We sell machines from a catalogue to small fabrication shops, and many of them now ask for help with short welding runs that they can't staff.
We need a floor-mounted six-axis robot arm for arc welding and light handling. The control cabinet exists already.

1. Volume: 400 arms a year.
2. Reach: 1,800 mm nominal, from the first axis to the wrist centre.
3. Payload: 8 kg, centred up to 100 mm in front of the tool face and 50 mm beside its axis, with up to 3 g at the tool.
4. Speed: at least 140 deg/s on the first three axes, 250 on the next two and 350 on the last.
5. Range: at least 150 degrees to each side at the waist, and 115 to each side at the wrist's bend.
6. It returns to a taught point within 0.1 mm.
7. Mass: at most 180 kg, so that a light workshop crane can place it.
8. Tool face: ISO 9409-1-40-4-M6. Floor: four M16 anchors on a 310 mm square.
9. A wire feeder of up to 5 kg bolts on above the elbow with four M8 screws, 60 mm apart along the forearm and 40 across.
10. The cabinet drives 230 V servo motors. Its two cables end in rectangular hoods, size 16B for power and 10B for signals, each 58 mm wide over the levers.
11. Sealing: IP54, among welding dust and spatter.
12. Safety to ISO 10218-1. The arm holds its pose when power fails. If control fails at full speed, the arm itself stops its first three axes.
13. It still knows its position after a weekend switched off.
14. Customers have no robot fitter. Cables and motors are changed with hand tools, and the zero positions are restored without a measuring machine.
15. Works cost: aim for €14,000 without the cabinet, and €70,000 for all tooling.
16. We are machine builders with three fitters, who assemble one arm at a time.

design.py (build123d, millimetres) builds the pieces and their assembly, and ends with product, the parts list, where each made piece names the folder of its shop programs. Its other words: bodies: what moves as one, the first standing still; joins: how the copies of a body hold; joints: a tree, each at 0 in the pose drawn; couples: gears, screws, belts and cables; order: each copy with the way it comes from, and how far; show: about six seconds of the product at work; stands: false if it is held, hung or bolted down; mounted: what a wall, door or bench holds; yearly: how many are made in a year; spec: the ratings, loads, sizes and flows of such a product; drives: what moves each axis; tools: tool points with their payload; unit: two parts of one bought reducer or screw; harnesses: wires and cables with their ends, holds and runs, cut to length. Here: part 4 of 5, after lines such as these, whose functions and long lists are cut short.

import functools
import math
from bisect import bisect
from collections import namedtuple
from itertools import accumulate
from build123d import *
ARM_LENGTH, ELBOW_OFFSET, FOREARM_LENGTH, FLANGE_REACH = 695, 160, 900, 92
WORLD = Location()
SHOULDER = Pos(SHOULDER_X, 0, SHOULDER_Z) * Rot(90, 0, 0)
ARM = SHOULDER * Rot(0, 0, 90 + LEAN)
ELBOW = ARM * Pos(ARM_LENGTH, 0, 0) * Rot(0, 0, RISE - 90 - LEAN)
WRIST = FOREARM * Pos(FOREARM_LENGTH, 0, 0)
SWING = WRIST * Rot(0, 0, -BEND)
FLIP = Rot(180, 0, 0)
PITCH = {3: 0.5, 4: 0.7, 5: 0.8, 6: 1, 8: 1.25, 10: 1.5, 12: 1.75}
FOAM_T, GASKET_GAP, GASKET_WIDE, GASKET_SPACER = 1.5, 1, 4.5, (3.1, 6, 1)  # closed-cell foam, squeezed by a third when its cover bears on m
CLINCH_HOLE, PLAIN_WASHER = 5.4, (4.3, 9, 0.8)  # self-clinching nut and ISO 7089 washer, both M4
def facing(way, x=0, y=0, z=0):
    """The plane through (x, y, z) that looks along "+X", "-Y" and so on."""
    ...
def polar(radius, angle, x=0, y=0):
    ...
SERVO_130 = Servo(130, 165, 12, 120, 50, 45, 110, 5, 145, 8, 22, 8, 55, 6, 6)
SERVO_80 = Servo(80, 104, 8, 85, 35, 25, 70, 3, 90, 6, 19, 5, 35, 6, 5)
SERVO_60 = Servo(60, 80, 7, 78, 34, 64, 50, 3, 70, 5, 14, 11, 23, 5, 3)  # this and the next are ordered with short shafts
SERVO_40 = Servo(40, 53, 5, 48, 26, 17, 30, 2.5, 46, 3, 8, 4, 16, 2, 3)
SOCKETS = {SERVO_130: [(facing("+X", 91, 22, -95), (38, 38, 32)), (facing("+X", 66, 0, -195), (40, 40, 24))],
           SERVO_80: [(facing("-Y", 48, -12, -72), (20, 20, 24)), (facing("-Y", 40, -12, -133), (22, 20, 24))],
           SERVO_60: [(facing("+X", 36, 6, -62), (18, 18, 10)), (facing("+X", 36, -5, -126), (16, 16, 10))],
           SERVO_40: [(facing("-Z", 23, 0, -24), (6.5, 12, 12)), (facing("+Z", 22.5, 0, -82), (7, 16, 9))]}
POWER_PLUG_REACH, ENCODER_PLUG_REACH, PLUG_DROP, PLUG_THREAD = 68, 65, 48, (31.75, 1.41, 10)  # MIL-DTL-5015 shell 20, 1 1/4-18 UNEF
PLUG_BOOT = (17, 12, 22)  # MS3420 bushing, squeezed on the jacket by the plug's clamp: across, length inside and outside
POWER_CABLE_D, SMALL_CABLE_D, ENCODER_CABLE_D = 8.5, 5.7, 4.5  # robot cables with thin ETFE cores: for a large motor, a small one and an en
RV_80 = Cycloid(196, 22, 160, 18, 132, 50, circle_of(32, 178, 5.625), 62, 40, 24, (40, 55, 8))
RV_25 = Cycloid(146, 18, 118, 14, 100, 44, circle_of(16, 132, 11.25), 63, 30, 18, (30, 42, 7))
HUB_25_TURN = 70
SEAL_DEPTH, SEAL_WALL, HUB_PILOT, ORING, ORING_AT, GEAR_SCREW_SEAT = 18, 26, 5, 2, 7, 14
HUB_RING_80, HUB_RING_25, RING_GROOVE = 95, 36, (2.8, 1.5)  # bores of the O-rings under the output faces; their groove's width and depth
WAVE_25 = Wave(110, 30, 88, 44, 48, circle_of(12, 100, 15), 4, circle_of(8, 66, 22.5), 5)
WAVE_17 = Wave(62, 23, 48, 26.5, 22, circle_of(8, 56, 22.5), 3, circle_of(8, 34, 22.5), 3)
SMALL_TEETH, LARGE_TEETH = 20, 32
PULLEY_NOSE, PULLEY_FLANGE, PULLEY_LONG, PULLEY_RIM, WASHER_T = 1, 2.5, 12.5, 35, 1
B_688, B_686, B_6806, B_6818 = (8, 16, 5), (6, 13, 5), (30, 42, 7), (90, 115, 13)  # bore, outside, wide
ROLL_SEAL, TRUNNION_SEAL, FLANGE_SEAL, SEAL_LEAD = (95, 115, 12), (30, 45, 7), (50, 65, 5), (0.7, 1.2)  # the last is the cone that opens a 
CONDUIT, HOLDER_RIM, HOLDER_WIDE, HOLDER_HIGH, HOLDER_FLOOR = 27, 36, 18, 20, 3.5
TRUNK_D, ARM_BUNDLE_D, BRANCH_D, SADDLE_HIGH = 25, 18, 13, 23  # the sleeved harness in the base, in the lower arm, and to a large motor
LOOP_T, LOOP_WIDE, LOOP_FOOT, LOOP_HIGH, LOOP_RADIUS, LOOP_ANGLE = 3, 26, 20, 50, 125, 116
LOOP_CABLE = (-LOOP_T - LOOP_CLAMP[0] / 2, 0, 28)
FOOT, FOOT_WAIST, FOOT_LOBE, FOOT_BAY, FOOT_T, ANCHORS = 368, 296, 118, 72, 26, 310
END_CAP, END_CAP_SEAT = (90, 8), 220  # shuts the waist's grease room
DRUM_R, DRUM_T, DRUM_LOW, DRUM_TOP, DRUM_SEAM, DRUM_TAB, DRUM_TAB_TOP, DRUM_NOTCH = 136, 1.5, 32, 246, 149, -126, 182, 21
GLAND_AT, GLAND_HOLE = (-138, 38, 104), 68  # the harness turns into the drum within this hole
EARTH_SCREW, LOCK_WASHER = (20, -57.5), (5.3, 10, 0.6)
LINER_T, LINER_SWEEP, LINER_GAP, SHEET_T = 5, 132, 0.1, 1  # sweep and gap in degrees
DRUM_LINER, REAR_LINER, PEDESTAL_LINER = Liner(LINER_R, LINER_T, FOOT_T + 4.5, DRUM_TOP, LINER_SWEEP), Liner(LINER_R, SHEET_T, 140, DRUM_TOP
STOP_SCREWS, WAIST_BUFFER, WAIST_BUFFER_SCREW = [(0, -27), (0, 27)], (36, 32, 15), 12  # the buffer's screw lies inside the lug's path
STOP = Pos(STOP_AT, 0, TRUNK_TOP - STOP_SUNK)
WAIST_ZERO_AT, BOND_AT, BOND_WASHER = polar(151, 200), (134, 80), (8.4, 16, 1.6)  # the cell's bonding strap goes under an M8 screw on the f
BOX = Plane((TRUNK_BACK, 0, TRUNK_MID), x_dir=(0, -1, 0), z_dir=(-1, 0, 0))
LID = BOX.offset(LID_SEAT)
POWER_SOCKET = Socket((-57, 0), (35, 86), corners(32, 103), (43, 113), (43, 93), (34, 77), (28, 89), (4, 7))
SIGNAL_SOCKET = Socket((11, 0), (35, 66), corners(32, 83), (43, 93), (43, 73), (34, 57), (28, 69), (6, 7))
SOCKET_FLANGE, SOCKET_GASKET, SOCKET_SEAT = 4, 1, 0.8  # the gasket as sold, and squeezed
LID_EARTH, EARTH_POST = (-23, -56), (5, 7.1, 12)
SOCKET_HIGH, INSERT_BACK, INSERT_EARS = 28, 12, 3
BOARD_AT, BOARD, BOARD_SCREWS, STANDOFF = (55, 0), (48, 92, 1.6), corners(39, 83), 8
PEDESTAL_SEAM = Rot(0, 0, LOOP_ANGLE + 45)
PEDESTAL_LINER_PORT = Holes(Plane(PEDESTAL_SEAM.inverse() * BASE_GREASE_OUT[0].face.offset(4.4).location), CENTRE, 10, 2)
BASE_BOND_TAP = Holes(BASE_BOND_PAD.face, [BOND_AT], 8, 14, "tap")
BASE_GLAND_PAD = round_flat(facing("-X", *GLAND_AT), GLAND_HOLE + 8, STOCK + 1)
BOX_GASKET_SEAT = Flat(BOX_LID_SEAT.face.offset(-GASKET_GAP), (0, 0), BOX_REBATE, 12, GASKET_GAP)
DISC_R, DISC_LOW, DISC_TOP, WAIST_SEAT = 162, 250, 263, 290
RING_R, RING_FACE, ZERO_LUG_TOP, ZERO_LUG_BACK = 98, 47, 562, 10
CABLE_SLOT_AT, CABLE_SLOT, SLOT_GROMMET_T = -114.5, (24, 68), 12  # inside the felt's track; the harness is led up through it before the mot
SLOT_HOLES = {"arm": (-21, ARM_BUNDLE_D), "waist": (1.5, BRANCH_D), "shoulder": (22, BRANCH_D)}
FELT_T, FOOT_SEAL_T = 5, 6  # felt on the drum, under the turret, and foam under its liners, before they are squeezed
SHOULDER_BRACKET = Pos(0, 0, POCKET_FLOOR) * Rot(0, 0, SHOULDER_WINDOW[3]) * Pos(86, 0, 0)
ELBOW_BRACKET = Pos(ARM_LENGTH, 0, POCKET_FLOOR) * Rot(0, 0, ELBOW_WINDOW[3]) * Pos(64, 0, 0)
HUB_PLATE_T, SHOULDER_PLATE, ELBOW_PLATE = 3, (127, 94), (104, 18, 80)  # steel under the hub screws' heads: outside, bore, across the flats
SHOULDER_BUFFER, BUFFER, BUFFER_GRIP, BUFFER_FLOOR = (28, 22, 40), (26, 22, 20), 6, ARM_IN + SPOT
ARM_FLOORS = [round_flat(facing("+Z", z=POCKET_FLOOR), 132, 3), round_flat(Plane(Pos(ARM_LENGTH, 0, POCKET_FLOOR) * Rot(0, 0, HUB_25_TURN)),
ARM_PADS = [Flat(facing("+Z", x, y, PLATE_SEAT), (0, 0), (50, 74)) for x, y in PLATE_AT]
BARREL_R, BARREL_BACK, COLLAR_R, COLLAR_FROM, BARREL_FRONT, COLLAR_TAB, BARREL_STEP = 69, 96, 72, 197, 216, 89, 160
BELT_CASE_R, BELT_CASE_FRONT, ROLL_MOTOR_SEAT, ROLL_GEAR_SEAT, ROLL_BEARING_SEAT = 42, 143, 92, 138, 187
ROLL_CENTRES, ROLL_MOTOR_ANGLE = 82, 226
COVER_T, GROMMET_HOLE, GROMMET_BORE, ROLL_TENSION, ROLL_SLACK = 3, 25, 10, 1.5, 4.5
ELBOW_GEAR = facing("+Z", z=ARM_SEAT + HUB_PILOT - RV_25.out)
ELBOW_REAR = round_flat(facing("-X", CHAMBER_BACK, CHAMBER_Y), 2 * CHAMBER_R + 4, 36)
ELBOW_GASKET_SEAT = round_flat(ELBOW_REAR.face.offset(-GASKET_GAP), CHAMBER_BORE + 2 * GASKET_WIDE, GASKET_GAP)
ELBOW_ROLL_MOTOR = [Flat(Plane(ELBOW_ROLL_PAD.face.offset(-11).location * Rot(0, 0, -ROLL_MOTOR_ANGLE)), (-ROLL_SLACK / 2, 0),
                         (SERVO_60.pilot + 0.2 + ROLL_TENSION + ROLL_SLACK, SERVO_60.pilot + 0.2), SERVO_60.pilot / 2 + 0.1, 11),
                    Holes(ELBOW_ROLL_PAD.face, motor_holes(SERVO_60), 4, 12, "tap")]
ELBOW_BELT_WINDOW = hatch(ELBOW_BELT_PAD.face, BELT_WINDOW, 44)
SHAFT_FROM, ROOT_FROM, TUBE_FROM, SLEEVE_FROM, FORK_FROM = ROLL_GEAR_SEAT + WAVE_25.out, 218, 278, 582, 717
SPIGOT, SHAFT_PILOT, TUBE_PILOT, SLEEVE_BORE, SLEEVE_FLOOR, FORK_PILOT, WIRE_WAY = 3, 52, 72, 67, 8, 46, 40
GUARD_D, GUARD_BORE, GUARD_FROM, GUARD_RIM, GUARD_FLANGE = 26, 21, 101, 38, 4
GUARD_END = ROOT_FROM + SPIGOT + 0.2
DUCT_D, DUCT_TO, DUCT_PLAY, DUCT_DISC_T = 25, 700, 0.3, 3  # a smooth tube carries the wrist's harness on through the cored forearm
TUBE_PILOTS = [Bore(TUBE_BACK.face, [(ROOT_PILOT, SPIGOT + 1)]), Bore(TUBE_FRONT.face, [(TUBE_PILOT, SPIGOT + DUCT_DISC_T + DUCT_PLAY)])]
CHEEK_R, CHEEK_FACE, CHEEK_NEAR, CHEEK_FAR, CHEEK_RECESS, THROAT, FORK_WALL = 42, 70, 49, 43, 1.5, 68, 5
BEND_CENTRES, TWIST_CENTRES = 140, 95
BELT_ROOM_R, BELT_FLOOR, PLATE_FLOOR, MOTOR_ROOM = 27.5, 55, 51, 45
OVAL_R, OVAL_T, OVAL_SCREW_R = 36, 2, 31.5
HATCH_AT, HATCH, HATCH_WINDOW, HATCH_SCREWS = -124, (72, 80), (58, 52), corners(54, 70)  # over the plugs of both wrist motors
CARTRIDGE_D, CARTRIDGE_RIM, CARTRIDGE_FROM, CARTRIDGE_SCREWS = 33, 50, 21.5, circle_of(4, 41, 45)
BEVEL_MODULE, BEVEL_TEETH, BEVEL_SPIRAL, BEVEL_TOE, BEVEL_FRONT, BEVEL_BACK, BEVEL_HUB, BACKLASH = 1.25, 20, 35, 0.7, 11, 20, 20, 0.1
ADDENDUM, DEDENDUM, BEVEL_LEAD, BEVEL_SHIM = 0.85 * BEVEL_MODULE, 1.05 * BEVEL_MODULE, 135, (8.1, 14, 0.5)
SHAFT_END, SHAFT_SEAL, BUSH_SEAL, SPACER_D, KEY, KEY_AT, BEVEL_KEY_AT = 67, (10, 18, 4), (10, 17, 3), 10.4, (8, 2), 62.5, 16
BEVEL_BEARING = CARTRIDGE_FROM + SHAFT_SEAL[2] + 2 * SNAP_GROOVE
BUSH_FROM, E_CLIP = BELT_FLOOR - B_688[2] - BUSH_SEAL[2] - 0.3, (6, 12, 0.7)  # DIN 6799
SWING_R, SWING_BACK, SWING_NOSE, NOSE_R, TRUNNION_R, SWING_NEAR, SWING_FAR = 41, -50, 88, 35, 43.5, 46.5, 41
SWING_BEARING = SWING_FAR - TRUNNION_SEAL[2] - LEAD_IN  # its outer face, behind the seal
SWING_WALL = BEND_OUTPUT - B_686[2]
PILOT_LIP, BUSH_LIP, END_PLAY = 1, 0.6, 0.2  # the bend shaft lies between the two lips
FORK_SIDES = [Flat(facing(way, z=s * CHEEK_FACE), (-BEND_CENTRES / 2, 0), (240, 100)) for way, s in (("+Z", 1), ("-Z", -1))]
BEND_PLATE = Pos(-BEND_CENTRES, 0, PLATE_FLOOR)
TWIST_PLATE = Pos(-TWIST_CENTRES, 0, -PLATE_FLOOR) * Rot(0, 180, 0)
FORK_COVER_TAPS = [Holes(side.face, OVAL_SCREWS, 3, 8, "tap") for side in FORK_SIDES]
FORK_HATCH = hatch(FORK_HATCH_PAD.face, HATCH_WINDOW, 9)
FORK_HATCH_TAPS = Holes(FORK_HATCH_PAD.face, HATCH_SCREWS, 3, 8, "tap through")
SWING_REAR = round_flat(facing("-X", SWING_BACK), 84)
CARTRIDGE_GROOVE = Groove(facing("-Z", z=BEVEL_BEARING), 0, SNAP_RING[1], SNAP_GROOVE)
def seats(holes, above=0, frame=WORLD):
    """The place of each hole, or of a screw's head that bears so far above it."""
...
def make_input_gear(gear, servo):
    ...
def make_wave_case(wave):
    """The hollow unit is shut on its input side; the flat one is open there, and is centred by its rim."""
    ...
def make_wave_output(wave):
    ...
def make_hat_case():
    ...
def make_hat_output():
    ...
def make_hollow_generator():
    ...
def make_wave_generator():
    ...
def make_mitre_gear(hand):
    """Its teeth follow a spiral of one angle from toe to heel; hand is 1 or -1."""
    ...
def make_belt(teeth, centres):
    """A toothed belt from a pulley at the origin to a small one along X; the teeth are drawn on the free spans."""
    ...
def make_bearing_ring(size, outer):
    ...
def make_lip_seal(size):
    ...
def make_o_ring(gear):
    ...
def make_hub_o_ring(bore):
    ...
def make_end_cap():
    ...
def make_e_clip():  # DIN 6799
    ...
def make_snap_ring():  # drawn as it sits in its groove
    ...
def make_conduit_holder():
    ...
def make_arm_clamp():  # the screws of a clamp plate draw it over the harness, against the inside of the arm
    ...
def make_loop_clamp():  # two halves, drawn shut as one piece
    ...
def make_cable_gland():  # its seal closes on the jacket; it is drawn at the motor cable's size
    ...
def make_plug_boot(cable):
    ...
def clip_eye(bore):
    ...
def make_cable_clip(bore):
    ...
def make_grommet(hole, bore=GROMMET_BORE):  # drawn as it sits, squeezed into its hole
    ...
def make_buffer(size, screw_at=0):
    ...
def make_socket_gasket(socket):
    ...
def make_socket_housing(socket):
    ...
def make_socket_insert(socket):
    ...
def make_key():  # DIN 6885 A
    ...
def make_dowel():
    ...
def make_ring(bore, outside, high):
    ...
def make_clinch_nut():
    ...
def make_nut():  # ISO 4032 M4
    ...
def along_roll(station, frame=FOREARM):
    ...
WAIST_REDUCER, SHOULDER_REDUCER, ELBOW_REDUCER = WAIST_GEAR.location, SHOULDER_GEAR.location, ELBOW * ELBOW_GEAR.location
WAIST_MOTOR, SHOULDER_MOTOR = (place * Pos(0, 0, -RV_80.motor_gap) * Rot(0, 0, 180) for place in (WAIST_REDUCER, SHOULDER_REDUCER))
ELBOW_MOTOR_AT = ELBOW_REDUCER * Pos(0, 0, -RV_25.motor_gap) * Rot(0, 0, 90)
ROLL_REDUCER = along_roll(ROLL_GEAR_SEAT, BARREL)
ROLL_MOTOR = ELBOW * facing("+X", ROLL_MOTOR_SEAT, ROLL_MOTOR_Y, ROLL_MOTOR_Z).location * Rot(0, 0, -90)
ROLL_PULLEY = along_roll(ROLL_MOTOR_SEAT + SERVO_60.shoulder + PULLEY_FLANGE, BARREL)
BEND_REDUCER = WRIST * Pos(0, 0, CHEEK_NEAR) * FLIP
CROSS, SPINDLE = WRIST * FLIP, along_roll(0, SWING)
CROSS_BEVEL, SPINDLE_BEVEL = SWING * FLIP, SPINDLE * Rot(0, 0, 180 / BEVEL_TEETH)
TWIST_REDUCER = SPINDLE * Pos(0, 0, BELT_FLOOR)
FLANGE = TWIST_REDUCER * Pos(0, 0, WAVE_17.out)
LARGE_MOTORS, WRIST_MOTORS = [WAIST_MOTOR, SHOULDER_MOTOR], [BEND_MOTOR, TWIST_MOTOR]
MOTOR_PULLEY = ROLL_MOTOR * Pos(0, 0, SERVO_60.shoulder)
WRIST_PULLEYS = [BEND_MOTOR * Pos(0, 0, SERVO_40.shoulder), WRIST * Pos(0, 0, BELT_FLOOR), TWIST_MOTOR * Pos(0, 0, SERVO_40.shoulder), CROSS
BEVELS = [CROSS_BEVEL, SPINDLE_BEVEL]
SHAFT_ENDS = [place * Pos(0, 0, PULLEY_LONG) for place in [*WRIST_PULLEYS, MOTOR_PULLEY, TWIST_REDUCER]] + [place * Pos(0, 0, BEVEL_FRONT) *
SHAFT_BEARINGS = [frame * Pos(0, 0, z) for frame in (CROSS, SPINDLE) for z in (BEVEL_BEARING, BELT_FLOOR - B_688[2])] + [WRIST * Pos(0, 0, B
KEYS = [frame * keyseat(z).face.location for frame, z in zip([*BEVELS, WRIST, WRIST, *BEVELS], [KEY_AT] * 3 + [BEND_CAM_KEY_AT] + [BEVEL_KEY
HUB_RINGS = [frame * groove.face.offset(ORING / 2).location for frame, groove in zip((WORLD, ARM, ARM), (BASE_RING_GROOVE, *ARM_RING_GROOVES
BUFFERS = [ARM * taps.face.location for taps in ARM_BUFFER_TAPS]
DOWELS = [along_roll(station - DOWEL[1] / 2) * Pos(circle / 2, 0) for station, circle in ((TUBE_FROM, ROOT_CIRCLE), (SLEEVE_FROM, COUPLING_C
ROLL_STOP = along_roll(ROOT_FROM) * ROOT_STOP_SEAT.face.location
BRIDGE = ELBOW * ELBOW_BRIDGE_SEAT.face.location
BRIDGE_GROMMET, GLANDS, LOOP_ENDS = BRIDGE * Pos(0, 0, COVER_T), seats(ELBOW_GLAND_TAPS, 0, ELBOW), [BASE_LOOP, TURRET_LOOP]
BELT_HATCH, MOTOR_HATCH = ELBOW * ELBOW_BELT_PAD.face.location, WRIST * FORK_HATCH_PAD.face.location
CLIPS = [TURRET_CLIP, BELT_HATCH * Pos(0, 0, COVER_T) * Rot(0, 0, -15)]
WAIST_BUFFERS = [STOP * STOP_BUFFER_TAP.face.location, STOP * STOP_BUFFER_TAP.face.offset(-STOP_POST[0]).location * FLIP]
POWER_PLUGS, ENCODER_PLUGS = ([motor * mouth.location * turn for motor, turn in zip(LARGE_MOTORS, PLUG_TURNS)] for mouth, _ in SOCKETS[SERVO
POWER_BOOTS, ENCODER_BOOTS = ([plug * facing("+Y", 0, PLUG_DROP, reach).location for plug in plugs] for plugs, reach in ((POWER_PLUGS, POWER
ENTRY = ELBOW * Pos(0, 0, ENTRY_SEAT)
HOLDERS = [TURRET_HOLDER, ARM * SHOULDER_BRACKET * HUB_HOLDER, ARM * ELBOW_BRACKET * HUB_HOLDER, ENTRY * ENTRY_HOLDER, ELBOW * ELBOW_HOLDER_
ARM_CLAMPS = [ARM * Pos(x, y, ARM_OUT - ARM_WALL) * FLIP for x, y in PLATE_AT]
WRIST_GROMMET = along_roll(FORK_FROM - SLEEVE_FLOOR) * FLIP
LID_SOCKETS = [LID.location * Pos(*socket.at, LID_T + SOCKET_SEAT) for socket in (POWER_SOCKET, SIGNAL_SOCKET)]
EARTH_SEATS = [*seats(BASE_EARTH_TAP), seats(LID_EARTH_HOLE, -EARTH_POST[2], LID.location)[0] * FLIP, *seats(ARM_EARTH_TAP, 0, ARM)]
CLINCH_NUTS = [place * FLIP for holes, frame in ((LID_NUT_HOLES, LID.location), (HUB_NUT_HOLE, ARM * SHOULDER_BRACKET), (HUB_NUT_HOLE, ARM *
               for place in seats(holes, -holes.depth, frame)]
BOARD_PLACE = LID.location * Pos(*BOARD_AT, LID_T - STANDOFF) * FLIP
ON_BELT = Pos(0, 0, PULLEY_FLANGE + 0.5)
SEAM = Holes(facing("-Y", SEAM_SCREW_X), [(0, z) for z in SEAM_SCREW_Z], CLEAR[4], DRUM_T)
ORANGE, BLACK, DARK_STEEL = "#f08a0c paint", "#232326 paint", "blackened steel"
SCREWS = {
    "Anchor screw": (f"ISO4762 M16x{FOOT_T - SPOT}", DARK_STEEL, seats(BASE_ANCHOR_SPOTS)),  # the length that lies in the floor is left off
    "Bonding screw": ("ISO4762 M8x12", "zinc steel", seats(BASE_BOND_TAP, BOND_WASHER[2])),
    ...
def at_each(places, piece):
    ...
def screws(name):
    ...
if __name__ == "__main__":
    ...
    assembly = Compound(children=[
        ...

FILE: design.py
        PEDESTAL_SEAM * make_liner(PEDESTAL_LINER, PEDESTAL_LINER_PORT),  # Pedestal liner-1
        Pos(0, 0, FOOT_T) * Rot(0, 0, LOOP_ANGLE) * make_flat(floor_liner_face(), SHEET_T),  # Floor liner-1
        *at_each([place * FLIP for place in seats(SEAM, -DRUM_T)], make_nut()),  # Seam nut
        BOX.location * make_connection_box(),  # Connection box-1
        *at_each(EARTH_SEATS, make_ring(*LOCK_WASHER)),  # Earth lock washer
        EARTH_SEATS[1] * Pos(0, 0, -EARTH_POST[2]) * make_ring(*EARTH_POST),  # Earth post-1
        BASE_GLAND_PAD.face.location * make_grommet(GLAND_HOLE, TRUNK_D),  # Base grommet-1
        BOX.location * BOX_GASKET_SEAT.face.location * make_lid_gasket(),  # Lid gasket-1
        LID.location * make_box_lid(),  # Box lid-1
        *at_each(CLINCH_NUTS, make_clinch_nut()),  # Clinch nut
        LID_SOCKETS[0] * Pos(0, 0, -SOCKET_SEAT) * make_socket_gasket(POWER_SOCKET),  # Power socket gasket-1
        LID_SOCKETS[0] * make_socket_housing(POWER_SOCKET),  # Power socket housing-1
        LID_SOCKETS[0] * make_socket_insert(POWER_SOCKET),  # Power socket insert-1
        LID_SOCKETS[1] * Pos(0, 0, -SOCKET_SEAT) * make_socket_gasket(SIGNAL_SOCKET),  # Signal socket gasket-1
        LID_SOCKETS[1] * make_socket_housing(SIGNAL_SOCKET),  # Signal socket housing-1
        LID_SOCKETS[1] * make_socket_insert(SIGNAL_SOCKET),  # Signal socket insert-1
        *at_each([BOARD_PLACE * Pos(x, y, -STANDOFF) for x, y in BOARD_SCREWS], make_ring(3, STANDOFF_D, STANDOFF)),  # Standoff
        BOARD_PLACE * make_battery_board(),  # Battery board-1
        *at_each(LOOP_ENDS, make_loop_bracket()),  # Loop bracket
        *at_each(LOOP_ENDS, make_loop_clamp()),  # Loop clamp
        STOP * make_stop_block(),  # Stop block-1
        *at_each(WAIST_BUFFERS, make_buffer(WAIST_BUFFER, WAIST_BUFFER_SCREW)),  # Waist buffer
        seats(BASE_BOND_TAP)[0] * make_ring(*BOND_WASHER),  # Bonding washer-1
        Pos(0, 0, END_CAP_SEAT) * make_end_cap(),  # End cap-1
        *at_each(HUB_RINGS[:2], make_hub_o_ring(HUB_RING_80)),  # Large hub O-ring
        HUB_RINGS[2] * make_hub_o_ring(HUB_RING_25),  # Elbow hub O-ring-1
        *at_each([Pos(0, 0, DRUM_TOP), Pos(0, 0, DRUM_TOP + FELT_T) * FLIP], make_flat(drum_seal_face(), FELT_T)),  # Drum seal
        Pos(0, 0, DRUM_TOP) * make_flat(rear_seal_face(), FELT_T),  # Rear seal-1
        *at_each([Pos(0, 0, DRUM_LINER.low - FOOT_SEAL_T), Pos(0, 0, DRUM_LINER.low) * FLIP], make_flat(drum_seal_face(LINER_T), FOOT_SEAL_T)),  # Foot seal
        WORLD * make_turret(),  # Turret-1
        Pos(CABLE_SLOT_AT, 0, DISC_LOW + 1) * make_flat(slot_grommet_face(), SLOT_GROMMET_T),  # Slot grommet-1
        *at_each([WAIST_REDUCER, SHOULDER_REDUCER], make_cycloid_case(RV_80)),  # Large reducer case
        *at_each([WAIST_REDUCER, ARM * Pos(0, 0, RING_FACE)], make_cycloid_carrier(RV_80)),  # Large reducer carrier
        *at_each(LARGE_MOTORS, make_input_gear(RV_80, SERVO_130)),  # Large input gear
        *at_each([place * Pos(0, 0, -ORING_AT) for place in (WAIST_REDUCER, SHOULDER_REDUCER)], make_o_ring(RV_80)),  # Large O-ring
        *at_each([place * Pos(0, 0, SEAL_DEPTH) * FLIP for place in LARGE_MOTORS], make_lip_seal(RV_80.seal)),  # Large input seal
        *at_each(LARGE_MOTORS, make_stator(SERVO_130)),  # Large motor stator
        *at_each(LARGE_MOTORS, make_rotor(SERVO_130)),  # Large motor rotor
        *at_each(LARGE_MOTORS, make_brake(SERVO_130)),  # Large motor brake
        *at_each(LARGE_MOTORS, make_encoder(SERVO_130)),  # Large motor encoder
        *at_each(POWER_PLUGS, make_angled_plug(POWER_PLUG_REACH)),  # Power plug
        *at_each(POWER_BOOTS, make_plug_boot(POWER_CABLE_D)),  # Power boot
        *at_each(ENCODER_PLUGS, make_angled_plug(ENCODER_PLUG_REACH)),  # Encoder plug
        *at_each(ENCODER_BOOTS, make_plug_boot(ENCODER_CABLE_D)),  # Encoder boot
        ARM * make_lower_arm(),  # Lower arm-1
        *at_each(BUFFERS[:2], make_buffer(SHOULDER_BUFFER)),  # Shoulder buffer
        *at_each(BUFFERS[2:], make_buffer(BUFFER)),  # Arm buffer
        ARM * ARM_FLOORS[0].face.location * make_flat(shoulder_plate_face(), HUB_PLATE_T),  # Shoulder plate-1
        ARM * ARM_FLOORS[1].face.location * make_flat(elbow_plate_face(), HUB_PLATE_T),  # Elbow plate-1
        *at_each([ARM * flat.face.location for flat in ARM_PADS], make_clamp_plate()),  # Clamp plate
        *at_each([ARM * SHOULDER_BRACKET, ARM * ELBOW_BRACKET], make_hub_bracket()),  # Hub bracket
        *at_each(ARM_CLAMPS, make_arm_clamp()),  # Arm clamp
        *at_each(HOLDERS, make_conduit_holder()),  # Conduit holder
        ELBOW * make_elbow_housing(),  # Elbow housing-1
        ELBOW_REDUCER * make_cycloid_case(RV_25),  # Elbow reducer case-1
        ARM * Pos(ARM_LENGTH, 0, ELBOW_GEAR.origin.Z) * Rot(0, 0, HUB_25_TURN) * make_cycloid_carrier(RV_25),  # Elbow reducer carrier-1
        ELBOW_MOTOR_AT * make_input_gear(RV_25, SERVO_80),  # Elbow input gear-1
        ELBOW_REDUCER * Pos(0, 0, -ORING_AT) * make_o_ring(RV_25),  # Elbow O-ring-1
        ELBOW_MOTOR_AT * Pos(0, 0, SEAL_DEPTH) * FLIP * make_lip_seal(RV_25.seal),  # Elbow input seal-1
        ELBOW_MOTOR_AT * make_stator(SERVO_80),  # Elbow motor stator-1
        ELBOW_MOTOR_AT * make_rotor(SERVO_80),  # Elbow motor rotor-1
        ELBOW_MOTOR_AT * make_brake(SERVO_80),  # Elbow motor brake-1
        ELBOW_MOTOR_AT * make_encoder(SERVO_80),  # Elbow motor encoder-1
        ENTRY * make_entry_bracket(),  # Entry bracket-1
        *at_each(GLANDS, make_cable_gland()),  # Cable gland
        BRIDGE_GROMMET * make_grommet(GROMMET_HOLE),  # Elbow grommet-1
        BRIDGE * make_flat(wire_bridge_face(), COVER_T),  # Wire bridge-1
        BELT_HATCH * Pos(0, 0, -GASKET_GAP) * make_flat(hatch_gasket_face(*ELBOW_BELT_WINDOW), FOAM_T),  # Belt gasket-1
        BELT_HATCH * make_belt_cover(),  # Belt cover-1
        WRIST_GROMMET * make_grommet(WIRE_WAY),  # Wrist grommet-1
        CLIPS[0] * make_cable_clip(BRANCH_D),  # Cable clip
        CLIPS[1] * make_cable_clip(ARM_BUNDLE_D),  # Elbow clip
        ELBOW * ELBOW_GASKET_SEAT.face.location * make_rear_gasket(),  # Rear gasket-1
        ELBOW * ELBOW_REAR.face.location * make_rear_cover(),  # Rear cover-1
        ROLL_MOTOR * make_stator(SERVO_60),  # Roll motor stator-1
        ROLL_MOTOR * make_rotor(SERVO_60),  # Roll motor rotor-1
        ROLL_MOTOR * make_brake(SERVO_60),  # Roll motor brake-1
        ROLL_MOTOR * make_encoder(SERVO_60),  # Roll motor encoder-1
        *at_each(seats(ELBOW_ROLL_MOTOR[1], SERVO_60.flange, ELBOW), make_ring(*PLAIN_WASHER)),  # Motor washer
        MOTOR_PULLEY * make_motor_pulley(),  # Motor pulley-1
        ROLL_PULLEY * make_roll_pulley(),  # Roll pulley-1
        ROLL_PULLEY * Pos(0, 0, 0.5) * Rot(0, 0, ROLL_MOTOR_ANGLE) * make_belt(LARGE_TEETH, ROLL_CENTRES),  # Roll belt-1
        ROLL_REDUCER * make_wave_case(WAVE_25),  # Roll reducer case-1
        along_roll(ROLL_GEAR_SEAT) * make_wave_output(WAVE_25),  # Roll reducer output-1
        ROLL_REDUCER * make_hollow_generator(),  # Roll wave generator-1
        along_roll(ROLL_BEARING_SEAT) * make_bearing_ring(B_6818, True),  # Roll bearing outer-1
        along_roll(ROLL_BEARING_SEAT) * make_bearing_ring(B_6818, False),  # Roll bearing inner-1
        along_roll(BARREL_FRONT - ROLL_SEAL[2] - 1) * make_lip_seal(ROLL_SEAL),  # Roll seal-1
        along_roll(SHAFT_FROM) * make_roll_shaft(),  # Roll shaft-1
        along_roll(GUARD_FROM) * make_guard_tube(),  # Guard tube-1
        along_roll(ROOT_FROM) * make_forearm_root(),  # Forearm root-1
        ROLL_STOP * make_roll_stop(),  # Roll stop-1
        along_roll(TUBE_FROM) * make_forearm_tube(),  # Forearm tube-1
        along_roll(GUARD_END) * make_ring(GUARD_BORE, DUCT_D, DUCT_TO - GUARD_END),  # Forearm duct-1
        along_roll(SLEEVE_FROM - TUBE_PILOTS[1].steps[0][1]) * make_flat(duct_disc_face(), DUCT_DISC_T),  # Duct disc-1
        along_roll(SLEEVE_FROM) * make_sleeve(),  # Sleeve-1
        *at_each(DOWELS, make_dowel()),  # Dowel
        WRIST * make_wrist_fork(),  # Wrist fork-1
        MOTOR_HATCH * Pos(0, 0, -GASKET_GAP) * make_flat(hatch_gasket_face(*FORK_HATCH), FOAM_T),  # Hatch gasket-1
        MOTOR_HATCH * make_flat(hatch_cover_face(HATCH, FORK_HATCH_TAPS), OVAL_T),  # Hatch cover-1
        *at_each([WRIST * side.face.location for side in FORK_SIDES], make_wrist_gasket()),  # Wrist gasket
        *at_each([p for taps in FORK_COVER_TAPS for p in seats(taps, 0, WRIST)], make_ring(*GASKET_SPACER)),  # Cover shim
        *at_each([WRIST * side.face.offset(GASKET_GAP).location for side in FORK_SIDES], make_wrist_cover()),  # Wrist cover
        *at_each([WRIST * BEND_PLATE, WRIST * TWIST_PLATE], make_motor_plate()),  # Motor plate
        *at_each(WRIST_MOTORS, make_stator(SERVO_40)),  # Wrist motor stator
        *at_each(WRIST_MOTORS, make_rotor(SERVO_40)),  # Wrist motor rotor
        *at_each(WRIST_MOTORS, make_brake(SERVO_40)),  # Wrist motor brake
        *at_each(WRIST_MOTORS, make_encoder(SERVO_40)),  # Wrist motor encoder
        *at_each(WRIST_PULLEYS, make_wrist_pulley()),  # Wrist pulley
        *at_each(SHAFT_ENDS[:5], make_pulley_washer()),  # Pulley washer
        SHAFT_ENDS[5] * make_ring(3.2, 12, WASHER_T),  # Cam washer-1
        WRIST_PULLEYS[1] * ON_BELT * Rot(0, 0, 180) * make_belt(SMALL_TEETH, BEND_CENTRES),  # Bend belt-1
        CROSS * Pos(0, 0, BELT_FLOOR) * ON_BELT * Rot(0, 0, 180) * make_belt(SMALL_TEETH, TWIST_CENTRES),  # Twist belt-1
        BEND_REDUCER * make_hat_case(),  # Bend reducer case-1
        SWING * Pos(0, 0, CHEEK_NEAR) * FLIP * make_hat_output(),  # Bend reducer output-1
        BEND_REDUCER * make_wave_generator(),  # Bend wave generator-1
        TWIST_REDUCER * make_wave_case(WAVE_17),  # Twist reducer case-1
        TWIST_REDUCER * make_wave_output(WAVE_17),  # Twist reducer output-1
        SPINDLE_BEVEL * Pos(0, 0, BELT_FLOOR) * make_wave_generator(),  # Twist wave generator-1
        CROSS_BEVEL * Pos(0, 0, SWING_FAR - TRUNNION_SEAL[2]) * make_lip_seal(TRUNNION_SEAL),  # Trunnion seal-1
        WRIST * make_bend_shaft(),  # Bend shaft-1
        WRIST * BEND_CLIP_GROOVE.face.location * make_e_clip(),  # Cam clip-1
        WRIST * make_bearing_bush(),  # Bearing bush-1
        WRIST * Pos(0, 0, BUSH_FROM) * make_lip_seal(BUSH_SEAL),  # Bush seal-1
        *at_each(SHAFT_BEARINGS, make_bearing_ring(B_688, True)),  # Shaft bearing outer
        *at_each(SHAFT_BEARINGS, make_bearing_ring(B_688, False)),  # Shaft bearing inner
        WRIST * Pos(0, 0, SWING_WALL + PILOT_LIP) * make_bearing_ring(B_686, True),  # Pilot bearing outer-1
        WRIST * Pos(0, 0, SWING_WALL + PILOT_LIP) * make_bearing_ring(B_686, False),  # Pilot bearing inner-1
        WRIST * Pos(0, 0, -SWING_BEARING) * make_bearing_ring(B_6806, True),  # Swing bearing outer-1
        WRIST * Pos(0, 0, -SWING_BEARING) * make_bearing_ring(B_6806, False),  # Swing bearing inner-1
        *at_each([CROSS, SPINDLE], make_bevel_cartridge()),  # Bevel cartridge
        *at_each([frame * CARTRIDGE_GROOVE.face.location for frame in (CROSS, SPINDLE)], make_snap_ring()),  # Snap ring
        *at_each([frame * Pos(0, 0, CARTRIDGE_FROM) for frame in (CROSS, SPINDLE)], make_lip_seal(SHAFT_SEAL)),  # Cartridge seal
        *at_each(BEVELS, make_bevel_shaft()),  # Bevel shaft
        *at_each([place * Pos(0, 0, BEVEL_BACK) for place in BEVELS], make_ring(*BEVEL_SHIM)),  # Gear shim
        CROSS_BEVEL * make_mitre_gear(-1),  # Left-hand mitre gear-1
        SPINDLE_BEVEL * make_mitre_gear(1),  # Right-hand mitre gear-1
        *at_each(SHAFT_ENDS[6:], make_ring(3.2, 11, WASHER_T)),  # Gear washer
        *at_each([frame * Pos(0, 0, BEVEL_BEARING + B_688[2]) for frame in (CROSS, SPINDLE)], make_bearing_spacer()),  # Bearing spacer
        TWIST_REDUCER * make_cam_spacer(),  # Cam spacer-1
        *at_each(KEYS, make_key()),  # Key
        SWING * make_swing_housing(),  # Swing housing-1
        SWING * SWING_REAR.face.location * make_swing_cap(),  # Swing cap-1
        SPINDLE * Pos(0, 0, SWING_NOSE - FLANGE_SEAL[2]) * make_lip_seal(FLANGE_SEAL),  # Flange seal-1
        FLANGE * make_tool_flange(),  # Tool flange-1
        *screws("Anchor screw"),  # Anchor screw
        *screws("Bonding screw"),  # Bonding screw
        *screws("Hub screw"),  # Hub screw
        *screws("Case screw"),  # Case screw
        *screws("Elbow screw"),  # Elbow screw
        *screws("Large motor screw"),  # Large motor screw
        *screws("Elbow motor screw"),  # Elbow motor screw
        *screws("Roll motor screw"),  # Roll motor screw
        *screws("Wrist motor screw"),  # Wrist motor screw
        *screws("Large gear screw"),  # Large gear screw
        *screws("Elbow gear screw"),  # Elbow gear screw
        *screws("Grease plug"),  # Grease plug
        *screws("Centre plug"),  # Centre plug
        *screws("Buffer screw"),  # Buffer screw
        *screws("Stop screw"),  # Stop screw
        *screws("Waist buffer screw"),  # Waist buffer screw
        *screws("Loop clamp screw"),  # Loop clamp screw
        *screws("Bracket screw"),  # Bracket screw
        *screws("Entry screw"),  # Entry screw
        *screws("Holder screw"),  # Holder screw
        *screws("Plate screw"),  # Plate screw
        *screws("Box screw"),  # Box screw
        *screws("Earth screw"),  # Earth screw
        *screws("Lid screw"),  # Lid screw
        *screws("Socket screw"),  # Socket screw
        *screws("Board screw"),  # Board screw
        *screws("Drum screw"),  # Drum screw
        *screws("Rear cover screw"),  # Rear cover screw
        *screws("Belt cover screw"),  # Belt cover screw
        *screws("Bridge screw"),  # Bridge screw
        *screws("Roll case screw"),  # Roll case screw
        *screws("Set screw"),  # Set screw
        *screws("Root screw"),  # Root screw
        *screws("Roll stop screw"),  # Roll stop screw
        *screws("Tube screw"),  # Tube screw

        *screws("Coupling screw"),  # Coupling screw
        *screws("Fork screw"),  # Fork screw
        *screws("Tension screw"),  # Tension screw
        *screws("Wrist gear screw"),  # Wrist gear screw
        *screws("Bend ring screw"),  # Bend ring screw
        *screws("Bend case screw"),  # Bend case screw
        *screws("Bush screw"),  # Bush screw
        *screws("Hatch screw"),  # Hatch screw
        *screws("Twist case screw"),  # Twist case screw
        *screws("Cartridge screw"),  # Cartridge screw
        *screws("Cap screw"),  # Cap screw
        *screws("End screw"),  # End screw
        *screws("Cover screw"),  # Cover screw
    ])


# ================================================================ the product
def point(place, x=0, y=0, z=0):
    return [round(v, 3) for v in (place * Pos(x, y, z)).position]


def way(place, x=0, y=0, z=1):
    return [round(v, 6) for v in (place * Pos(x, y, z)).position - place.position]


def some(name, first=1, last=None):
    """Copies first to last of a piece; all of them for a kind of screw."""
    return [f"{name}-{k}" for k in range(first, (last or len(SCREWS[name][2])) + 1)]


def made(name, material, finish):
    return {name: {"folder": name.lower().replace(" ", "_"), "material": material, "finish": finish}}


def threads(*taps):
    return [{"male": False, "d": t.d, "pitch": PITCH[t.d], "from": point(p), "to": point(p, z=-t.depth)} for t in taps for p in seats(t)]


def bought(title, finish, grams, material="steel", **more):
    return {"bought": title, "finish": finish, "material": material, "grams": grams, **more}


def plug_thread(place, male):
    return [{"male": male, "d": PLUG_THREAD[0], "pitch": PLUG_THREAD[1], "from": point(place, z=1), "to": point(place, z=PLUG_THREAD[2])}]


def motor_pieces(name, servo, title, grams, cap=BLACK):
    power, signal = ({"threads": plug_thread(mouth.location, True)} if servo is SERVO_130 else {} for mouth, _ in SOCKETS[servo])
    title = f"AC servo motor {title}, 230 V, {servo.frame} mm flange, with 24 V brake and 17-bit absolute encoder"
    return {f"{name} motor stator": bought(title, BLACK, grams[0], **power), f"{name} motor rotor": bought(title, "steel", grams[1], threads=threads(rotor_tap(servo))),
            f"{name} motor brake": bought(title, BLACK, grams[2]), f"{name} motor encoder": bought(title, cap, grams[3], "aluminium", **signal)}


def cycloid_pieces(name, gear, title, grams):
    return {f"{name} reducer case": bought(title, ORANGE, grams[0]), f"{name} reducer carrier": bought(title, "steel", grams[1], threads=threads(*carrier_taps(gear))),
            f"{name} input gear": bought(title, "steel", grams[2]), f"{name} input seal": lip_seal(gear.seal),
            f"{name} O-ring": bought(f"ORING {gear.pilot - 2 * ORING}x{ORING}", "black rubber", 2, "rubber NBR")}


def wave_pieces(name, title, grams, tapped, taps):
    parts = zip(("reducer case", "reducer output", "wave generator"), grams)
    return {f"{name} {part}": bought(title, "steel", mass, **({"threads": threads(taps)} if part.endswith(tapped) else {})) for part, mass in parts}


def socket_pieces(name, size, contacts, grams):
    title = f"heavy-duty panel connector size {size}, {contacts}"
    return {f"{name} socket housing": bought(title, BLACK, grams[0], "aluminium"), f"{name} socket insert": bought(title, "grey plastic", grams[1], "PC"),
            f"{name} socket gasket": bought(f"flange gasket for a heavy-duty housing size {size}", "black rubber", 2, "rubber NBR")}


def lip_seal(size):
    return bought("radial shaft lip seal {} x {} x {} NBR".format(*size), "black rubber", round(size[1] * size[2] / 25), "rubber NBR")


def bearing_pieces(name, title, grams):
    return {f"{name} bearing outer": bought(title, "steel", 0.65 * grams), f"{name} bearing inner": bought(title, "steel", 0.35 * grams)}


def motor(name, k=1, parts=("stator", "brake", "encoder")):
    return [f"{name} motor {part}-{k}" for part in parts]


def whole_motor(name, k=1):
    return motor(name, k, ("stator", "rotor", "brake", "encoder"))


def bearing(name, k=1):
    return [f"{name} bearing outer-{k}", f"{name} bearing inner-{k}"]


def hinge(name, on, moves, place, limits=None, pose=0):
    return {"name": name, "type": "hinge", "on": on, "moves": moves, "at": point(place), "axis": way(place), **({"range": [round(v - pose, 1) for v in limits]} if limits else {})}


def put(copies, place=None, travel=0):
    """A step of the order: the copies come from the place's +Z side, or from its -Z side if the travel is negative."""
    step = {"put": [copies] if isinstance(copies, str) else copies}
    return {**step, "from": way(place, z=math.copysign(1, travel)), "travel": abs(travel)} if travel else step


def drive_in(name, first=1, last=None, travel=0):
    standard, _, places = SCREWS[name]
    return put(some(name, first, last), places[first - 1], travel or int(standard.split("x")[1]) + 2)


def drive_round(name):
    """Screws round the forearm: each is brought in from the side, then along its axis."""
    standard, _, places = SCREWS[name]
    middle = sum((place.position for place in places), Vector()) / len(places)
    return [{"put": [copy], "path": [way(place, z=int(standard.split("x")[1]) + 12), point(Pos(place.position - middle))]} for copy, place in zip(some(name), places)]


def group(name, steps, place, travel):
    return [{"group": name, "steps": steps}, put("@" + name, place, travel)]


def belt(copy):
    return {"put": [copy], "in_place": "threaded"}  # an endless belt is bent and laid over its pulleys


def geared_motor(name, k, place, gear_screw, first):
    """Seal, then the motor with its input gear, then the motor's screws."""
    steps = [put(whole_motor(name, k)), put(f"{name} input gear-{k}", place, 60), drive_in(gear_screw, k, k)]
    return [put(f"{name} input seal-{k}", place, -150), *group(f"{name} motor {k}", steps, place, -250), drive_in(f"{name} motor screw", first, first + 3, 240)]


def pulley_steps(copy, k):
    return [put(copy, SHAFT_ENDS[k - 1], 30), put(f"Pulley washer-{k}", SHAFT_ENDS[k - 1], 20), drive_in("End screw", k, k)]


def cartridge(k, place, gear):
    steps = [put(f"Bevel cartridge-{k}"), put(bearing("Shaft", 2 * k - 1), place, -20), put(f"Snap ring-{k}", place, -20), put(f"Cartridge seal-{k}", place, -20), put(f"Bevel shaft-{k}", place, -60),
             put(f"Bearing spacer-{k}", place, 50), put(bearing("Shaft", 2 * k), place, 25), *[put("Cam spacer-1", place, 20)] * (k - 1), put(f"Key-{k}", KEYS[k - 1], 10),
             put(f"Gear shim-{k}", place, -20), put(f"Key-{k + 4}", KEYS[k + 3], 10), put(gear, place, -20), put(f"Gear washer-{k}", place, -20), drive_in("End screw", k + 6, k + 6)]
    meshing = {"lead": -BEVEL_LEAD, "at": point(place)} if k == 1 else {}  # the spiral teeth turn as they enter the other gear's
    return [{"group": f"bevel cartridge {k}", "steps": steps}, {"put": [f"@bevel cartridge {k}"], "path": [way(place, z=4), way(place, z=86)], **meshing}, drive_in("Cartridge screw", 4 * k - 3, 4 * k)]


def wrist_drive(k, belt_copy):
    place, first, second = WRIST_MOTORS[k - 1], pulley_steps(f"Wrist pulley-{2 * k - 1}", 2 * k - 1), pulley_steps(f"Wrist pulley-{2 * k}", 2 * k)
    steps = [put(whole_motor("Wrist", k)), put(f"Motor plate-{k}", place, 25), drive_in("Wrist motor screw", 4 * k - 3, 4 * k, 110), *first]
    return [*group(f"wrist motor {k}", steps, place, 120), second[0], belt(belt_copy), *second[1:], drive_in("Tension screw", 3 * k - 2, 3 * k)]


def clinch(first, last=None):
    return put(some("Clinch nut", first, last or first), CLINCH_NUTS[first - 1], 5)


def holder_steps(k):
    return [put(f"Conduit holder-{k}", HOLDERS[k - 1], 30), drive_in("Holder screw", k, k, 50)]


def loop_steps(k):
    place = LOOP_ENDS[k - 1]
    return [put(f"Loop bracket-{k}", place, 30), drive_in("Bracket screw", 2 * k - 1, 2 * k), put(f"Loop clamp-{k}", place, 60), drive_in("Loop clamp screw", 2 * k - 1, 2 * k)]


def drum_cover(k, name, travel):
    steps = [put(f"{name} drum cover-1"), put(f"Drum liner-{k}", SHOULDER, -travel), put(f"Drum seal-{k}", WORLD, 20), put(f"Foot seal-{k}", WORLD, -20)]
    return group(f"{name.lower()} cover", steps, SHOULDER, travel)


def booted_plug(name, k, boot):
    return group(f"{name.lower()} plug {k}", [put(f"{name} plug-{k}"), put(f"{name} boot-{k}", boot, 20)], facing("-X").location, 20)


TURRET_STEPS = [
    put("Turret-1"),
    *[step for k, place in ((1, WAIST_REDUCER), (2, SHOULDER_REDUCER)) for step in (
        *group(f"large reducer {k}", [put([f"Large reducer case-{k}", f"Large reducer carrier-{k}"]), put(f"Large O-ring-{k}", place, -20)], place, 110),
        drive_in("Case screw", 32 * k - 31, 32 * k))],
    drive_in("Grease plug", 2, 2), drive_in("Grease plug", 3, 3), *loop_steps(2), *holder_steps(1),
    put("Cable clip-1", WORLD, 30), drive_in("Holder screw", 6, 6)]
ARM_STEPS = [
    put("Lower arm-1"), *[step for k, copy in enumerate(some("Shoulder buffer", 1, 2) + some("Arm buffer", 1, 2), 1) for step in (put(copy, ARM, -30), drive_in("Buffer screw", k, k, 52))],
    put(["Large hub O-ring-2", "Elbow hub O-ring-1"], ARM, -30), drive_in("Centre plug", 1, 2, 70), put("Earth lock washer-3", ARM, 80), drive_in("Earth screw", 3, 3, 90),
    *[step for k in (1, 2) for step in group(f"hub bracket {k}", [put(f"Hub bracket-{k}"), clinch(k + 8), *holder_steps(k + 1)], ARM, 70)], drive_in("Bracket screw", 5, 8)]
ELBOW_STEPS = [
    put("Elbow housing-1"),
    *group("elbow reducer", [put(["Elbow reducer case-1", "Elbow reducer carrier-1"]), put("Elbow O-ring-1", ELBOW, -20)], ELBOW, 70), drive_in("Elbow screw", 1, 16),
    *geared_motor("Elbow", 1, ELBOW_MOTOR_AT, "Elbow gear screw", 1), drive_in("Grease plug", 4, 4),
    *group("roll reducer", [put(["Roll reducer case-1", "Roll reducer output-1", "Roll wave generator-1"]), put("Roll pulley-1", ROLL_REDUCER, -30),
                            drive_in("Set screw", 1, 1), drive_in("Set screw", 2, 2)], ROLL_REDUCER, 120), drive_in("Roll case screw"),
    belt("Roll belt-1"), {"group": "roll motor", "steps": [put(whole_motor("Roll")), *pulley_steps("Motor pulley-1", 5)]},
    {"put": ["@roll motor"], "path": [way(ELBOW, 0, *polar(-ROLL_SLACK, ROLL_MOTOR_ANGLE)), way(ROLL_MOTOR, z=-180)]},
    put(some("Motor washer", 1, 4), ROLL_MOTOR, -200), drive_in("Roll motor screw", travel=200),
    put("Belt gasket-1", BELT_HATCH, 20), *group("belt cover", [put("Belt cover-1"), clinch(12)], BELT_HATCH, 20), drive_in("Belt cover screw"),
    put("Elbow clip-1", BELT_HATCH, 30), drive_in("Holder screw", 7, 7),
    *group("roll shaft", [put("Roll shaft-1"), put(bearing("Roll"), ROLL_REDUCER, -30)], ROLL_REDUCER, 50), put("Roll seal-1", ROLL_REDUCER, 25), put("Guard tube-1", ROLL_REDUCER, 130),
    put("Forearm root-1", ROLL_REDUCER, 20), drive_in("Root screw"), put("Dowel-1", ROLL_REDUCER, 15),
    put("Roll stop-1", ROLL_STOP, 40), drive_in("Roll stop screw", travel=50),
    *group("entry bracket", [put("Entry bracket-1"), clinch(11)], ELBOW, 30), drive_in("Entry screw"), *holder_steps(4), *holder_steps(5), put(some("Cable gland", 1, 4), ELBOW, -30)]
SWING_STEPS = [
    put("Swing housing-1"), put(bearing("Pilot"), SWING, 40), put(bearing("Swing"), SWING, -30), put("Trunnion seal-1", SWING, -20),
    put(["Bend reducer case-1", "Bend reducer output-1"], SWING, 40), drive_in("Bend ring screw", travel=35),
    *cartridge(2, SPINDLE, "Right-hand mitre gear-1"), put("Twist wave generator-1", SPINDLE, 40), put("Cam washer-1", SPINDLE, 30), drive_in("End screw", 6, 6),
    put(["Twist reducer case-1", "Twist reducer output-1"], SPINDLE, 40), drive_in("Twist case screw"),
    put("Flange seal-1", SPINDLE, 20), put("Tool flange-1", SPINDLE, 20), drive_in("Wrist gear screw"),
    put("Swing cap-1", SPINDLE, -20), drive_in("Cap screw"), drive_in("Centre plug", 3, 3), drive_in("Grease plug", 5, 5)]
WRIST_STEPS = [
    put("Wrist fork-1"), {"group": "hand", "steps": SWING_STEPS}, {"put": ["@hand"], "path": [way(WRIST, z=-CHEEK_RECESS - 0.25), way(WRIST, 130, 0, 0)]}, drive_in("Bend case screw", travel=30),
    *group("bend shaft", [put("Bend shaft-1"), put("Key-4", KEYS[3], 10), put("Bend wave generator-1", WRIST, -30), put("Cam clip-1", KEYS[3], -15)], WRIST, 60),
    *group("bush", [put("Bearing bush-1"), put(bearing("Shaft", 5), WRIST, -15), put("Bush seal-1", WRIST, -15)], WRIST, 30), drive_in("Bush screw"),
    {"put": ["Key-3"], "path": [way(KEYS[2], z=5), way(WRIST, z=20)]}, *cartridge(1, CROSS, "Left-hand mitre gear-1"),
    *wrist_drive(1, "Bend belt-1"), *wrist_drive(2, "Twist belt-1"),
    put("Dowel-3", along_roll(0), -15), put("Sleeve-1", along_roll(0), -20), drive_in("Fork screw"), put("Dowel-2", along_roll(0), -15), put("Wrist grommet-1", WRIST_GROMMET, 150),
    put("Hatch gasket-1", MOTOR_HATCH, 20), put("Hatch cover-1", MOTOR_HATCH, 20), drive_in("Hatch screw")]
LID_STEPS = [
    put("Box lid-1"), clinch(1, 8), put([*some("Standoff", 1, 4), "Earth post-1"], LID.location, 15), put("Battery board-1", BOARD_PLACE, 20), drive_in("Board screw"),
    put("Earth lock washer-2", EARTH_SEATS[1], 10), drive_in("Earth screw", 2, 2),
    *[step for name in ("Power", "Signal") for step in (
        put(f"{name} socket gasket-1", LID.location, 10), put([f"{name} socket housing-1", f"{name} socket insert-1"], LID.location, 30))], drive_in("Socket screw")]
ORDER = [
    put("Base-1"), *[put(f"{name}-1", WORLD, 240) for name in ("Floor liner", "Pedestal liner", "Rear liner", "Rear seal")], *loop_steps(1),
    put("Stop block-1", WORLD, 70), drive_in("Stop screw", travel=70),
    *[step for k, place in enumerate(WAIST_BUFFERS, 1) for step in (put(f"Waist buffer-{k}", place, 30), drive_in("Waist buffer screw", k, k, 30))],
    put("End cap-1", WORLD, 40), put("Large hub O-ring-1", WORLD, 20), drive_in("Grease plug", 1, 1),
    *group("turret", TURRET_STEPS, WORLD, 80), drive_in("Hub screw", 1, 18, 260),
    *geared_motor("Large", 1, WAIST_MOTOR, "Large gear screw", 1), *geared_motor("Large", 2, SHOULDER_MOTOR, "Large gear screw", 5),
    *group("lower arm", ARM_STEPS, ARM, 100), put("Shoulder plate-1", ARM, 70), drive_in("Hub screw", 19, 36),
    *group("elbow", ELBOW_STEPS, ELBOW, -60), put("Elbow plate-1", ARM, 70), drive_in("Hub screw", 37, 40), drive_in("Elbow screw", 17, 26),
    put("Forearm tube-1", along_roll(0), 30), *drive_round("Tube screw"), *group("duct", [put("Forearm duct-1"), put("Duct disc-1", along_roll(0), 140)], along_roll(0), 380),
    *group("wrist", WRIST_STEPS, along_roll(0), 140), *drive_round("Coupling screw"),
    put("Connection box-1", BOX.location, 40), drive_in("Box screw", travel=110),
    put("Earth lock washer-1", BOX.location, 100), drive_in("Earth screw", 1, 1, 110), put("Base grommet-1", BOX.location, 150), put("Lid gasket-1", BOX.location, 20),
    *group("lid", LID_STEPS, LID.location, 50),
    *[step for name, boots in (("Encoder", ENCODER_BOOTS), ("Power", POWER_BOOTS)) for k, boot in enumerate(boots, 1) for step in booted_plug(name, k, boot)], drive_in("Lid screw"),
    put("Slot grommet-1", WORLD, 40), put(some("Arm clamp", 1, 2), ARM, -80), put(some("Clamp plate", 1, 2), ARM, 20), drive_in("Plate screw"),
    put("Wire bridge-1", BRIDGE, 50), drive_in("Bridge screw", travel=50), put("Elbow grommet-1", BRIDGE, 50),
    put("Rear gasket-1", ROLL_REDUCER, -15), put("Rear cover-1", ROLL_REDUCER, -12), drive_in("Rear cover screw"),
    *[step for k, place in ((1, WRIST), (2, CROSS)) for step in (
        put(f"Wrist gasket-{k}", place, 20), put(some("Cover shim", 6 * k - 5, 6 * k), place, 20), put(f"Wrist cover-{k}", place, 20), drive_in("Cover screw", 6 * k - 5, 6 * k))],
    *drum_cover(2, "Right", 150), *drum_cover(1, "Left", -150),
    drive_in("Drum screw", 1, 2), drive_in("Drum screw", 3, 4), drive_in("Drum screw", 5, 7), put(some("Seam nut", 1, 3), SHOULDER, -15),
    put("Bonding washer-1", WORLD, 20), drive_in("Bonding screw"), drive_in("Anchor screw")]

# Supplies, all but the battery's from the controller's cabinet, which also holds the fuses, the six servo drives and the stop circuit that cuts them:
#   power socket: three phases of 230 V and earth for each motor, at 10, 10, 4.2, 2.8, 1 and 1 A, and 25.5, 25.5, 10.6, 4.5, 3 and 1.9 A at the peak torques;
#     pins 1 to 8 (40 A) feed waist and shoulder, 9 to 24 (16 A) the others; pin 25 earths the lower arm; the frame's leading earth contacts, 29 and 30,
#     earth the lid, and the base with its box; turret, elbow housing and fork are earthed through their motors' flanges
#   signal socket: for each axis 5 V at 0.15 A, an RS-485 pair and the screen, which the cabinet earths, and 24 V for the brake (0.9 to 0.3 A)
#   battery board: 3.6 V at 20 microamps for each encoder's turn counter
# Each motor has one jacketed cable for phases, earth and brake, and each encoder one screened cable for supply, data and back-up, in three twisted pairs.
# The jackets are stripped only inside the connection box, and each plug and gland closes on one of them.
# The plugs of the first four motors have crimped contacts that snap in by hand; cores too thin for a contact are crimped in a reducing sleeve.
Feed = namedtuple("Feed", "d mm2 amps brake_mm2 brake_amps")
FEEDS = [Feed(POWER_CABLE_D, 2.5, 10, 0.5, 0.9)] * 2 + [Feed(SMALL_CABLE_D, 0.5, amps, 0.34, brake) for amps, brake in ((4.2, 0.5), (2.8, 0.4), (1, 0.3), (1, 0.3))]
# The waist's loop is a U that rolls round the pedestal at half the turret's speed: angle from its clamps, height
WAIST_LOOP = [(-45, 44), (-78, 40), (-112, 40), (-135, 52), (-152, 86), (-158, 131), (-152, 176), (-135, 210), (-112, 222), (-78, 222), (-45, 222)]
IN_CONDUIT = "conduit 20"
# The plug pairs behind the rear cover, which part when the forearm is changed: each lies over its gland
INLINE, INLINE_Z = {"power5": "Micro-Fit 2x3", "power6": "Micro-Fit 2x3", "signal6": "Nano-Fit 2x4", "signal5": "Nano-Fit 2x4"}, -50


def plug_end(copy, k, boot, kind):
    return {"on": f"Large motor {'encoder' if copy == 'Encoder' else 'stator'}-{k}", "drawn": f"{copy} boot-{k}", "by": kind, "at": point(boot, z=PLUG_BOOT[2]), "out": way(boot),
            "fitted_in_place": True}


def socket_ends(axis, name, k, place, servo, kinds, **more):
    return {f"{end}{axis}": {"on": f"{name} motor {part}-{k}", "by": kind, "at": point(place * mouth.location), "out": way(place * mouth.location),
                             "row": way(place * mouth.location, 0, 1, 0), "fitted_in_place": True, "keyed": "each lead reaches its own motor only", **more}
            for end, part, kind, (mouth, _) in zip(("motor", "encoder"), ("stator", "encoder"), kinds, SOCKETS[servo])}


def hold(place, at, along=(1, 0, 0), **more):
    return {"at": point(place, *at), "along": way(place, *along), **more}


def led(place, *points):
    return [point(place, *p) for p in points]


def pin(end, axis, number):
    """A contact of an axis on one of the ends; the shared connectors give each axis a block of contacts."""
    block = {"power": 4 * (axis - 1), "signal": 7 * (axis - 1), "battery": 2 * (axis - 1), "motor strip": 6 * (axis - 1), "encoder strip": 7 * (axis - 1)}
    return block.get(end, 0) + number


def motor_cores(axis):
    """Net, size, colour and amps of the phases, the earth and the brake's pair."""
    feed = FEEDS[axis - 1]
    return [*[(f"{phase}_{axis}", feed.mm2, colour, feed.amps) for phase, colour in zip("UVW", ("red", "white", "black"))], ("PE", feed.mm2, "green-yellow", 0),
            *[(f"{net}_{axis}", feed.brake_mm2, colour, feed.brake_amps) for net, colour in (("BRAKE", "yellow"), ("BRAKE_0V", "blue"))]]


def encoder_cores(axis):
    """Net, size, colour and amps of the supply, the data pair, the screen and the back-up pair."""
    nets = [f"5V_{axis}", f"0V_{axis}", f"DATA_A_{axis}", f"DATA_B_{axis}", f"SCREEN_{axis}", f"BAT{axis}", "BAT_0V"]
    return [(net, 0.14, colour, amps) for net, colour, amps in zip(nets, ("red", "black", "blue", "violet", "bare", "orange", "grey"), (0.15, 0.15, 0.02, 0.02, 0, 0.001, 0.001))]


def wires(axis, cores, *ends):
    """Single wires between two ends, each given as (end, first contact)."""
    return [[net, *[f"{end}.{pin(end, axis, first + k)}" for end, first in ends], f"{mm2} mm2 PTFE {colour}", amps] for k, (net, mm2, colour, amps) in enumerate(cores)]


def box_wires(axis):
    """The stripped cores of an axis's two cables, which part to the sockets and the battery board."""
    power, signal = motor_cores(axis), encoder_cores(axis)
    return [*wires(axis, power[:4], ("power", 1), ("motor strip", 1)), *wires(axis, power[4:], ("signal", 6), ("motor strip", 5)),
            *wires(axis, signal[:5], ("signal", 1), ("encoder strip", 1)), *wires(axis, signal[5:], ("battery", 1), ("encoder strip", 6))]


def cable(kind, d, axis, cores, source, end):
    return {"kind": f"{kind} robot cable", "d": d, "from": source, "to": end,
            "cores": [[net, str(pin(source, axis, k)), str(pin(end, axis, k)), f"{colour} {mm2} mm2", amps] for k, (net, mm2, colour, amps) in enumerate(cores, 1)]}


def motor_cable(axis, *ends):
    feed = FEEDS[axis - 1]
    return cable(f"4G{feed.mm2}+2x{feed.brake_mm2}", feed.d, axis, motor_cores(axis), *ends)


def encoder_cable(axis, *ends):
    return cable("3x2x0.14 screened twisted pair", ENCODER_CABLE_D, axis, encoder_cores(axis), *ends)


def inline_ends(side, other):
    return {name: {"by": kind, "mates": f"{other}.{name}", "body": "elbow", "at": point(gland, -4, 0, INLINE_Z), "out": way(ELBOW, z=side), "row": way(ELBOW, 0, 1, 0),
                   "fitted_in_place": True, "keyed": "the two axes have housings of different coding"} for (name, kind), gland in zip(INLINE.items(), GLANDS)}


HARNESSES = [{
    "name": "Arm", "after": "@power plug 2",
    "ends": {
        **{name.lower(): {"on": f"{name} socket housing-1", "drawn": f"{name} socket insert-1", "by": f"heavy-duty {pins}", "amps": amps, "at": point(place, z=-INSERT_BACK), "out": way(place, z=-1)}
           for (name, pins, amps), place in zip((("Power", 30, 16), ("Signal", 42, 10)), LID_SOCKETS)},
        "battery": {"board": "Battery board-1", "ref": "J1"},
        "motor strip": hold(BASE_GLAND_PAD.face.location, (0, 0, 22), (0, 0, -1), by="strip"),
        "encoder strip": hold(WORLD, (-200, -26, 104), (0.8, -0.1, -0.6), by="strip"),
        **{name: {"on": f"Earth screw-{k}", "by": "ring M5", "at": point(EARTH_SEATS[k - 1]), "out": out, "row": way(EARTH_SEATS[k - 1])}
           for name, k, out in (("earth", 1, [0, 0, 1]), ("lid earth", 2, [0, 1, 0]), ("arm earth", 3, way(ARM, 1, 0, 0)))},
        **{f"motor{k}": plug_end("Power", k, boot, "M23 7") for k, boot in enumerate(POWER_BOOTS, 1)},
        **{f"encoder{k}": plug_end("Encoder", k, boot, "M23 17") for k, boot in enumerate(ENCODER_BOOTS, 1)},
        **socket_ends(3, "Elbow", 1, ELBOW_MOTOR_AT, SERVO_80, ("M12 power 6", "M12 8")),
        **socket_ends(4, "Roll", 1, ROLL_MOTOR, SERVO_60, ("M12 power 6", "M12 8"), exit=way(ROLL_MOTOR), row=way(ROLL_MOTOR, 0, 1, 0)),
        **inline_ends(-1, "Wrist")},
    "holds": {
        "gland": hold(BASE_GLAND_PAD.face.location, (0, 0, -3), (0, 0, -1), by="Base grommet-1"),
        **{f"loop clamp {k}": hold(place, LOOP_CABLE, (0, 1, 0), by=f"Loop clamp-{k}") for k, place in enumerate(LOOP_ENDS, 1)},
        "turret fork": hold(Rot(0, 0, 143), (108, 0, 214), (0.1, 1, -0.2)),
        **{f"{name} slot": hold(WORLD, (CABLE_SLOT_AT, y, DISC_LOW + 1 + SLOT_GROMMET_T / 2), (0, 0, 1), by="Slot grommet-1", after="Slot grommet-1") for name, (y, _) in SLOT_HOLES.items()},
        "waist conduit": hold(WORLD, (CABLE_SLOT_AT, SLOT_HOLES["waist"][0], DISC_TOP + 2), (0, 0, 1)), "waist fork": hold(WORLD, (-152, 15, 342), (-0.45, 0.25, 1)),
        "clip 1": hold(CLIPS[0], clip_eye(BRANCH_D), by="Cable clip-1"), "clip 2": hold(CLIPS[1], clip_eye(ARM_BUNDLE_D), by="Elbow clip-1"),
        "shoulder fork": hold(CLIPS[0] * Pos(30, -5, 3), clip_eye(BRANCH_D), (1, -0.35, 0.2)),
        **{f"holder {k}": hold(place, (0, 0, HOLDER_HIGH), by=f"Conduit holder-{k}") for k, place in enumerate(HOLDERS, 1)},
        "earth fork": hold(ARM, (185, 43, 150)),
        **{f"arm clamp {k}": hold(place, (0, 0, ARM_BUNDLE_D / 2), by=f"Arm clamp-{k}", after=f"Arm clamp-{k}") for k, place in enumerate(ARM_CLAMPS, 1)},
        "elbow fork": hold(CLIPS[1] * Pos(-16, 0, 0), clip_eye(ARM_BUNDLE_D), (-1, 0, 0)),
        **{f"{name} gland": hold(place, (0, 0, 7), (0, 0, -1), by=f"Cable gland-{k}") for k, (name, place) in enumerate(zip(INLINE, GLANDS), 1)}},
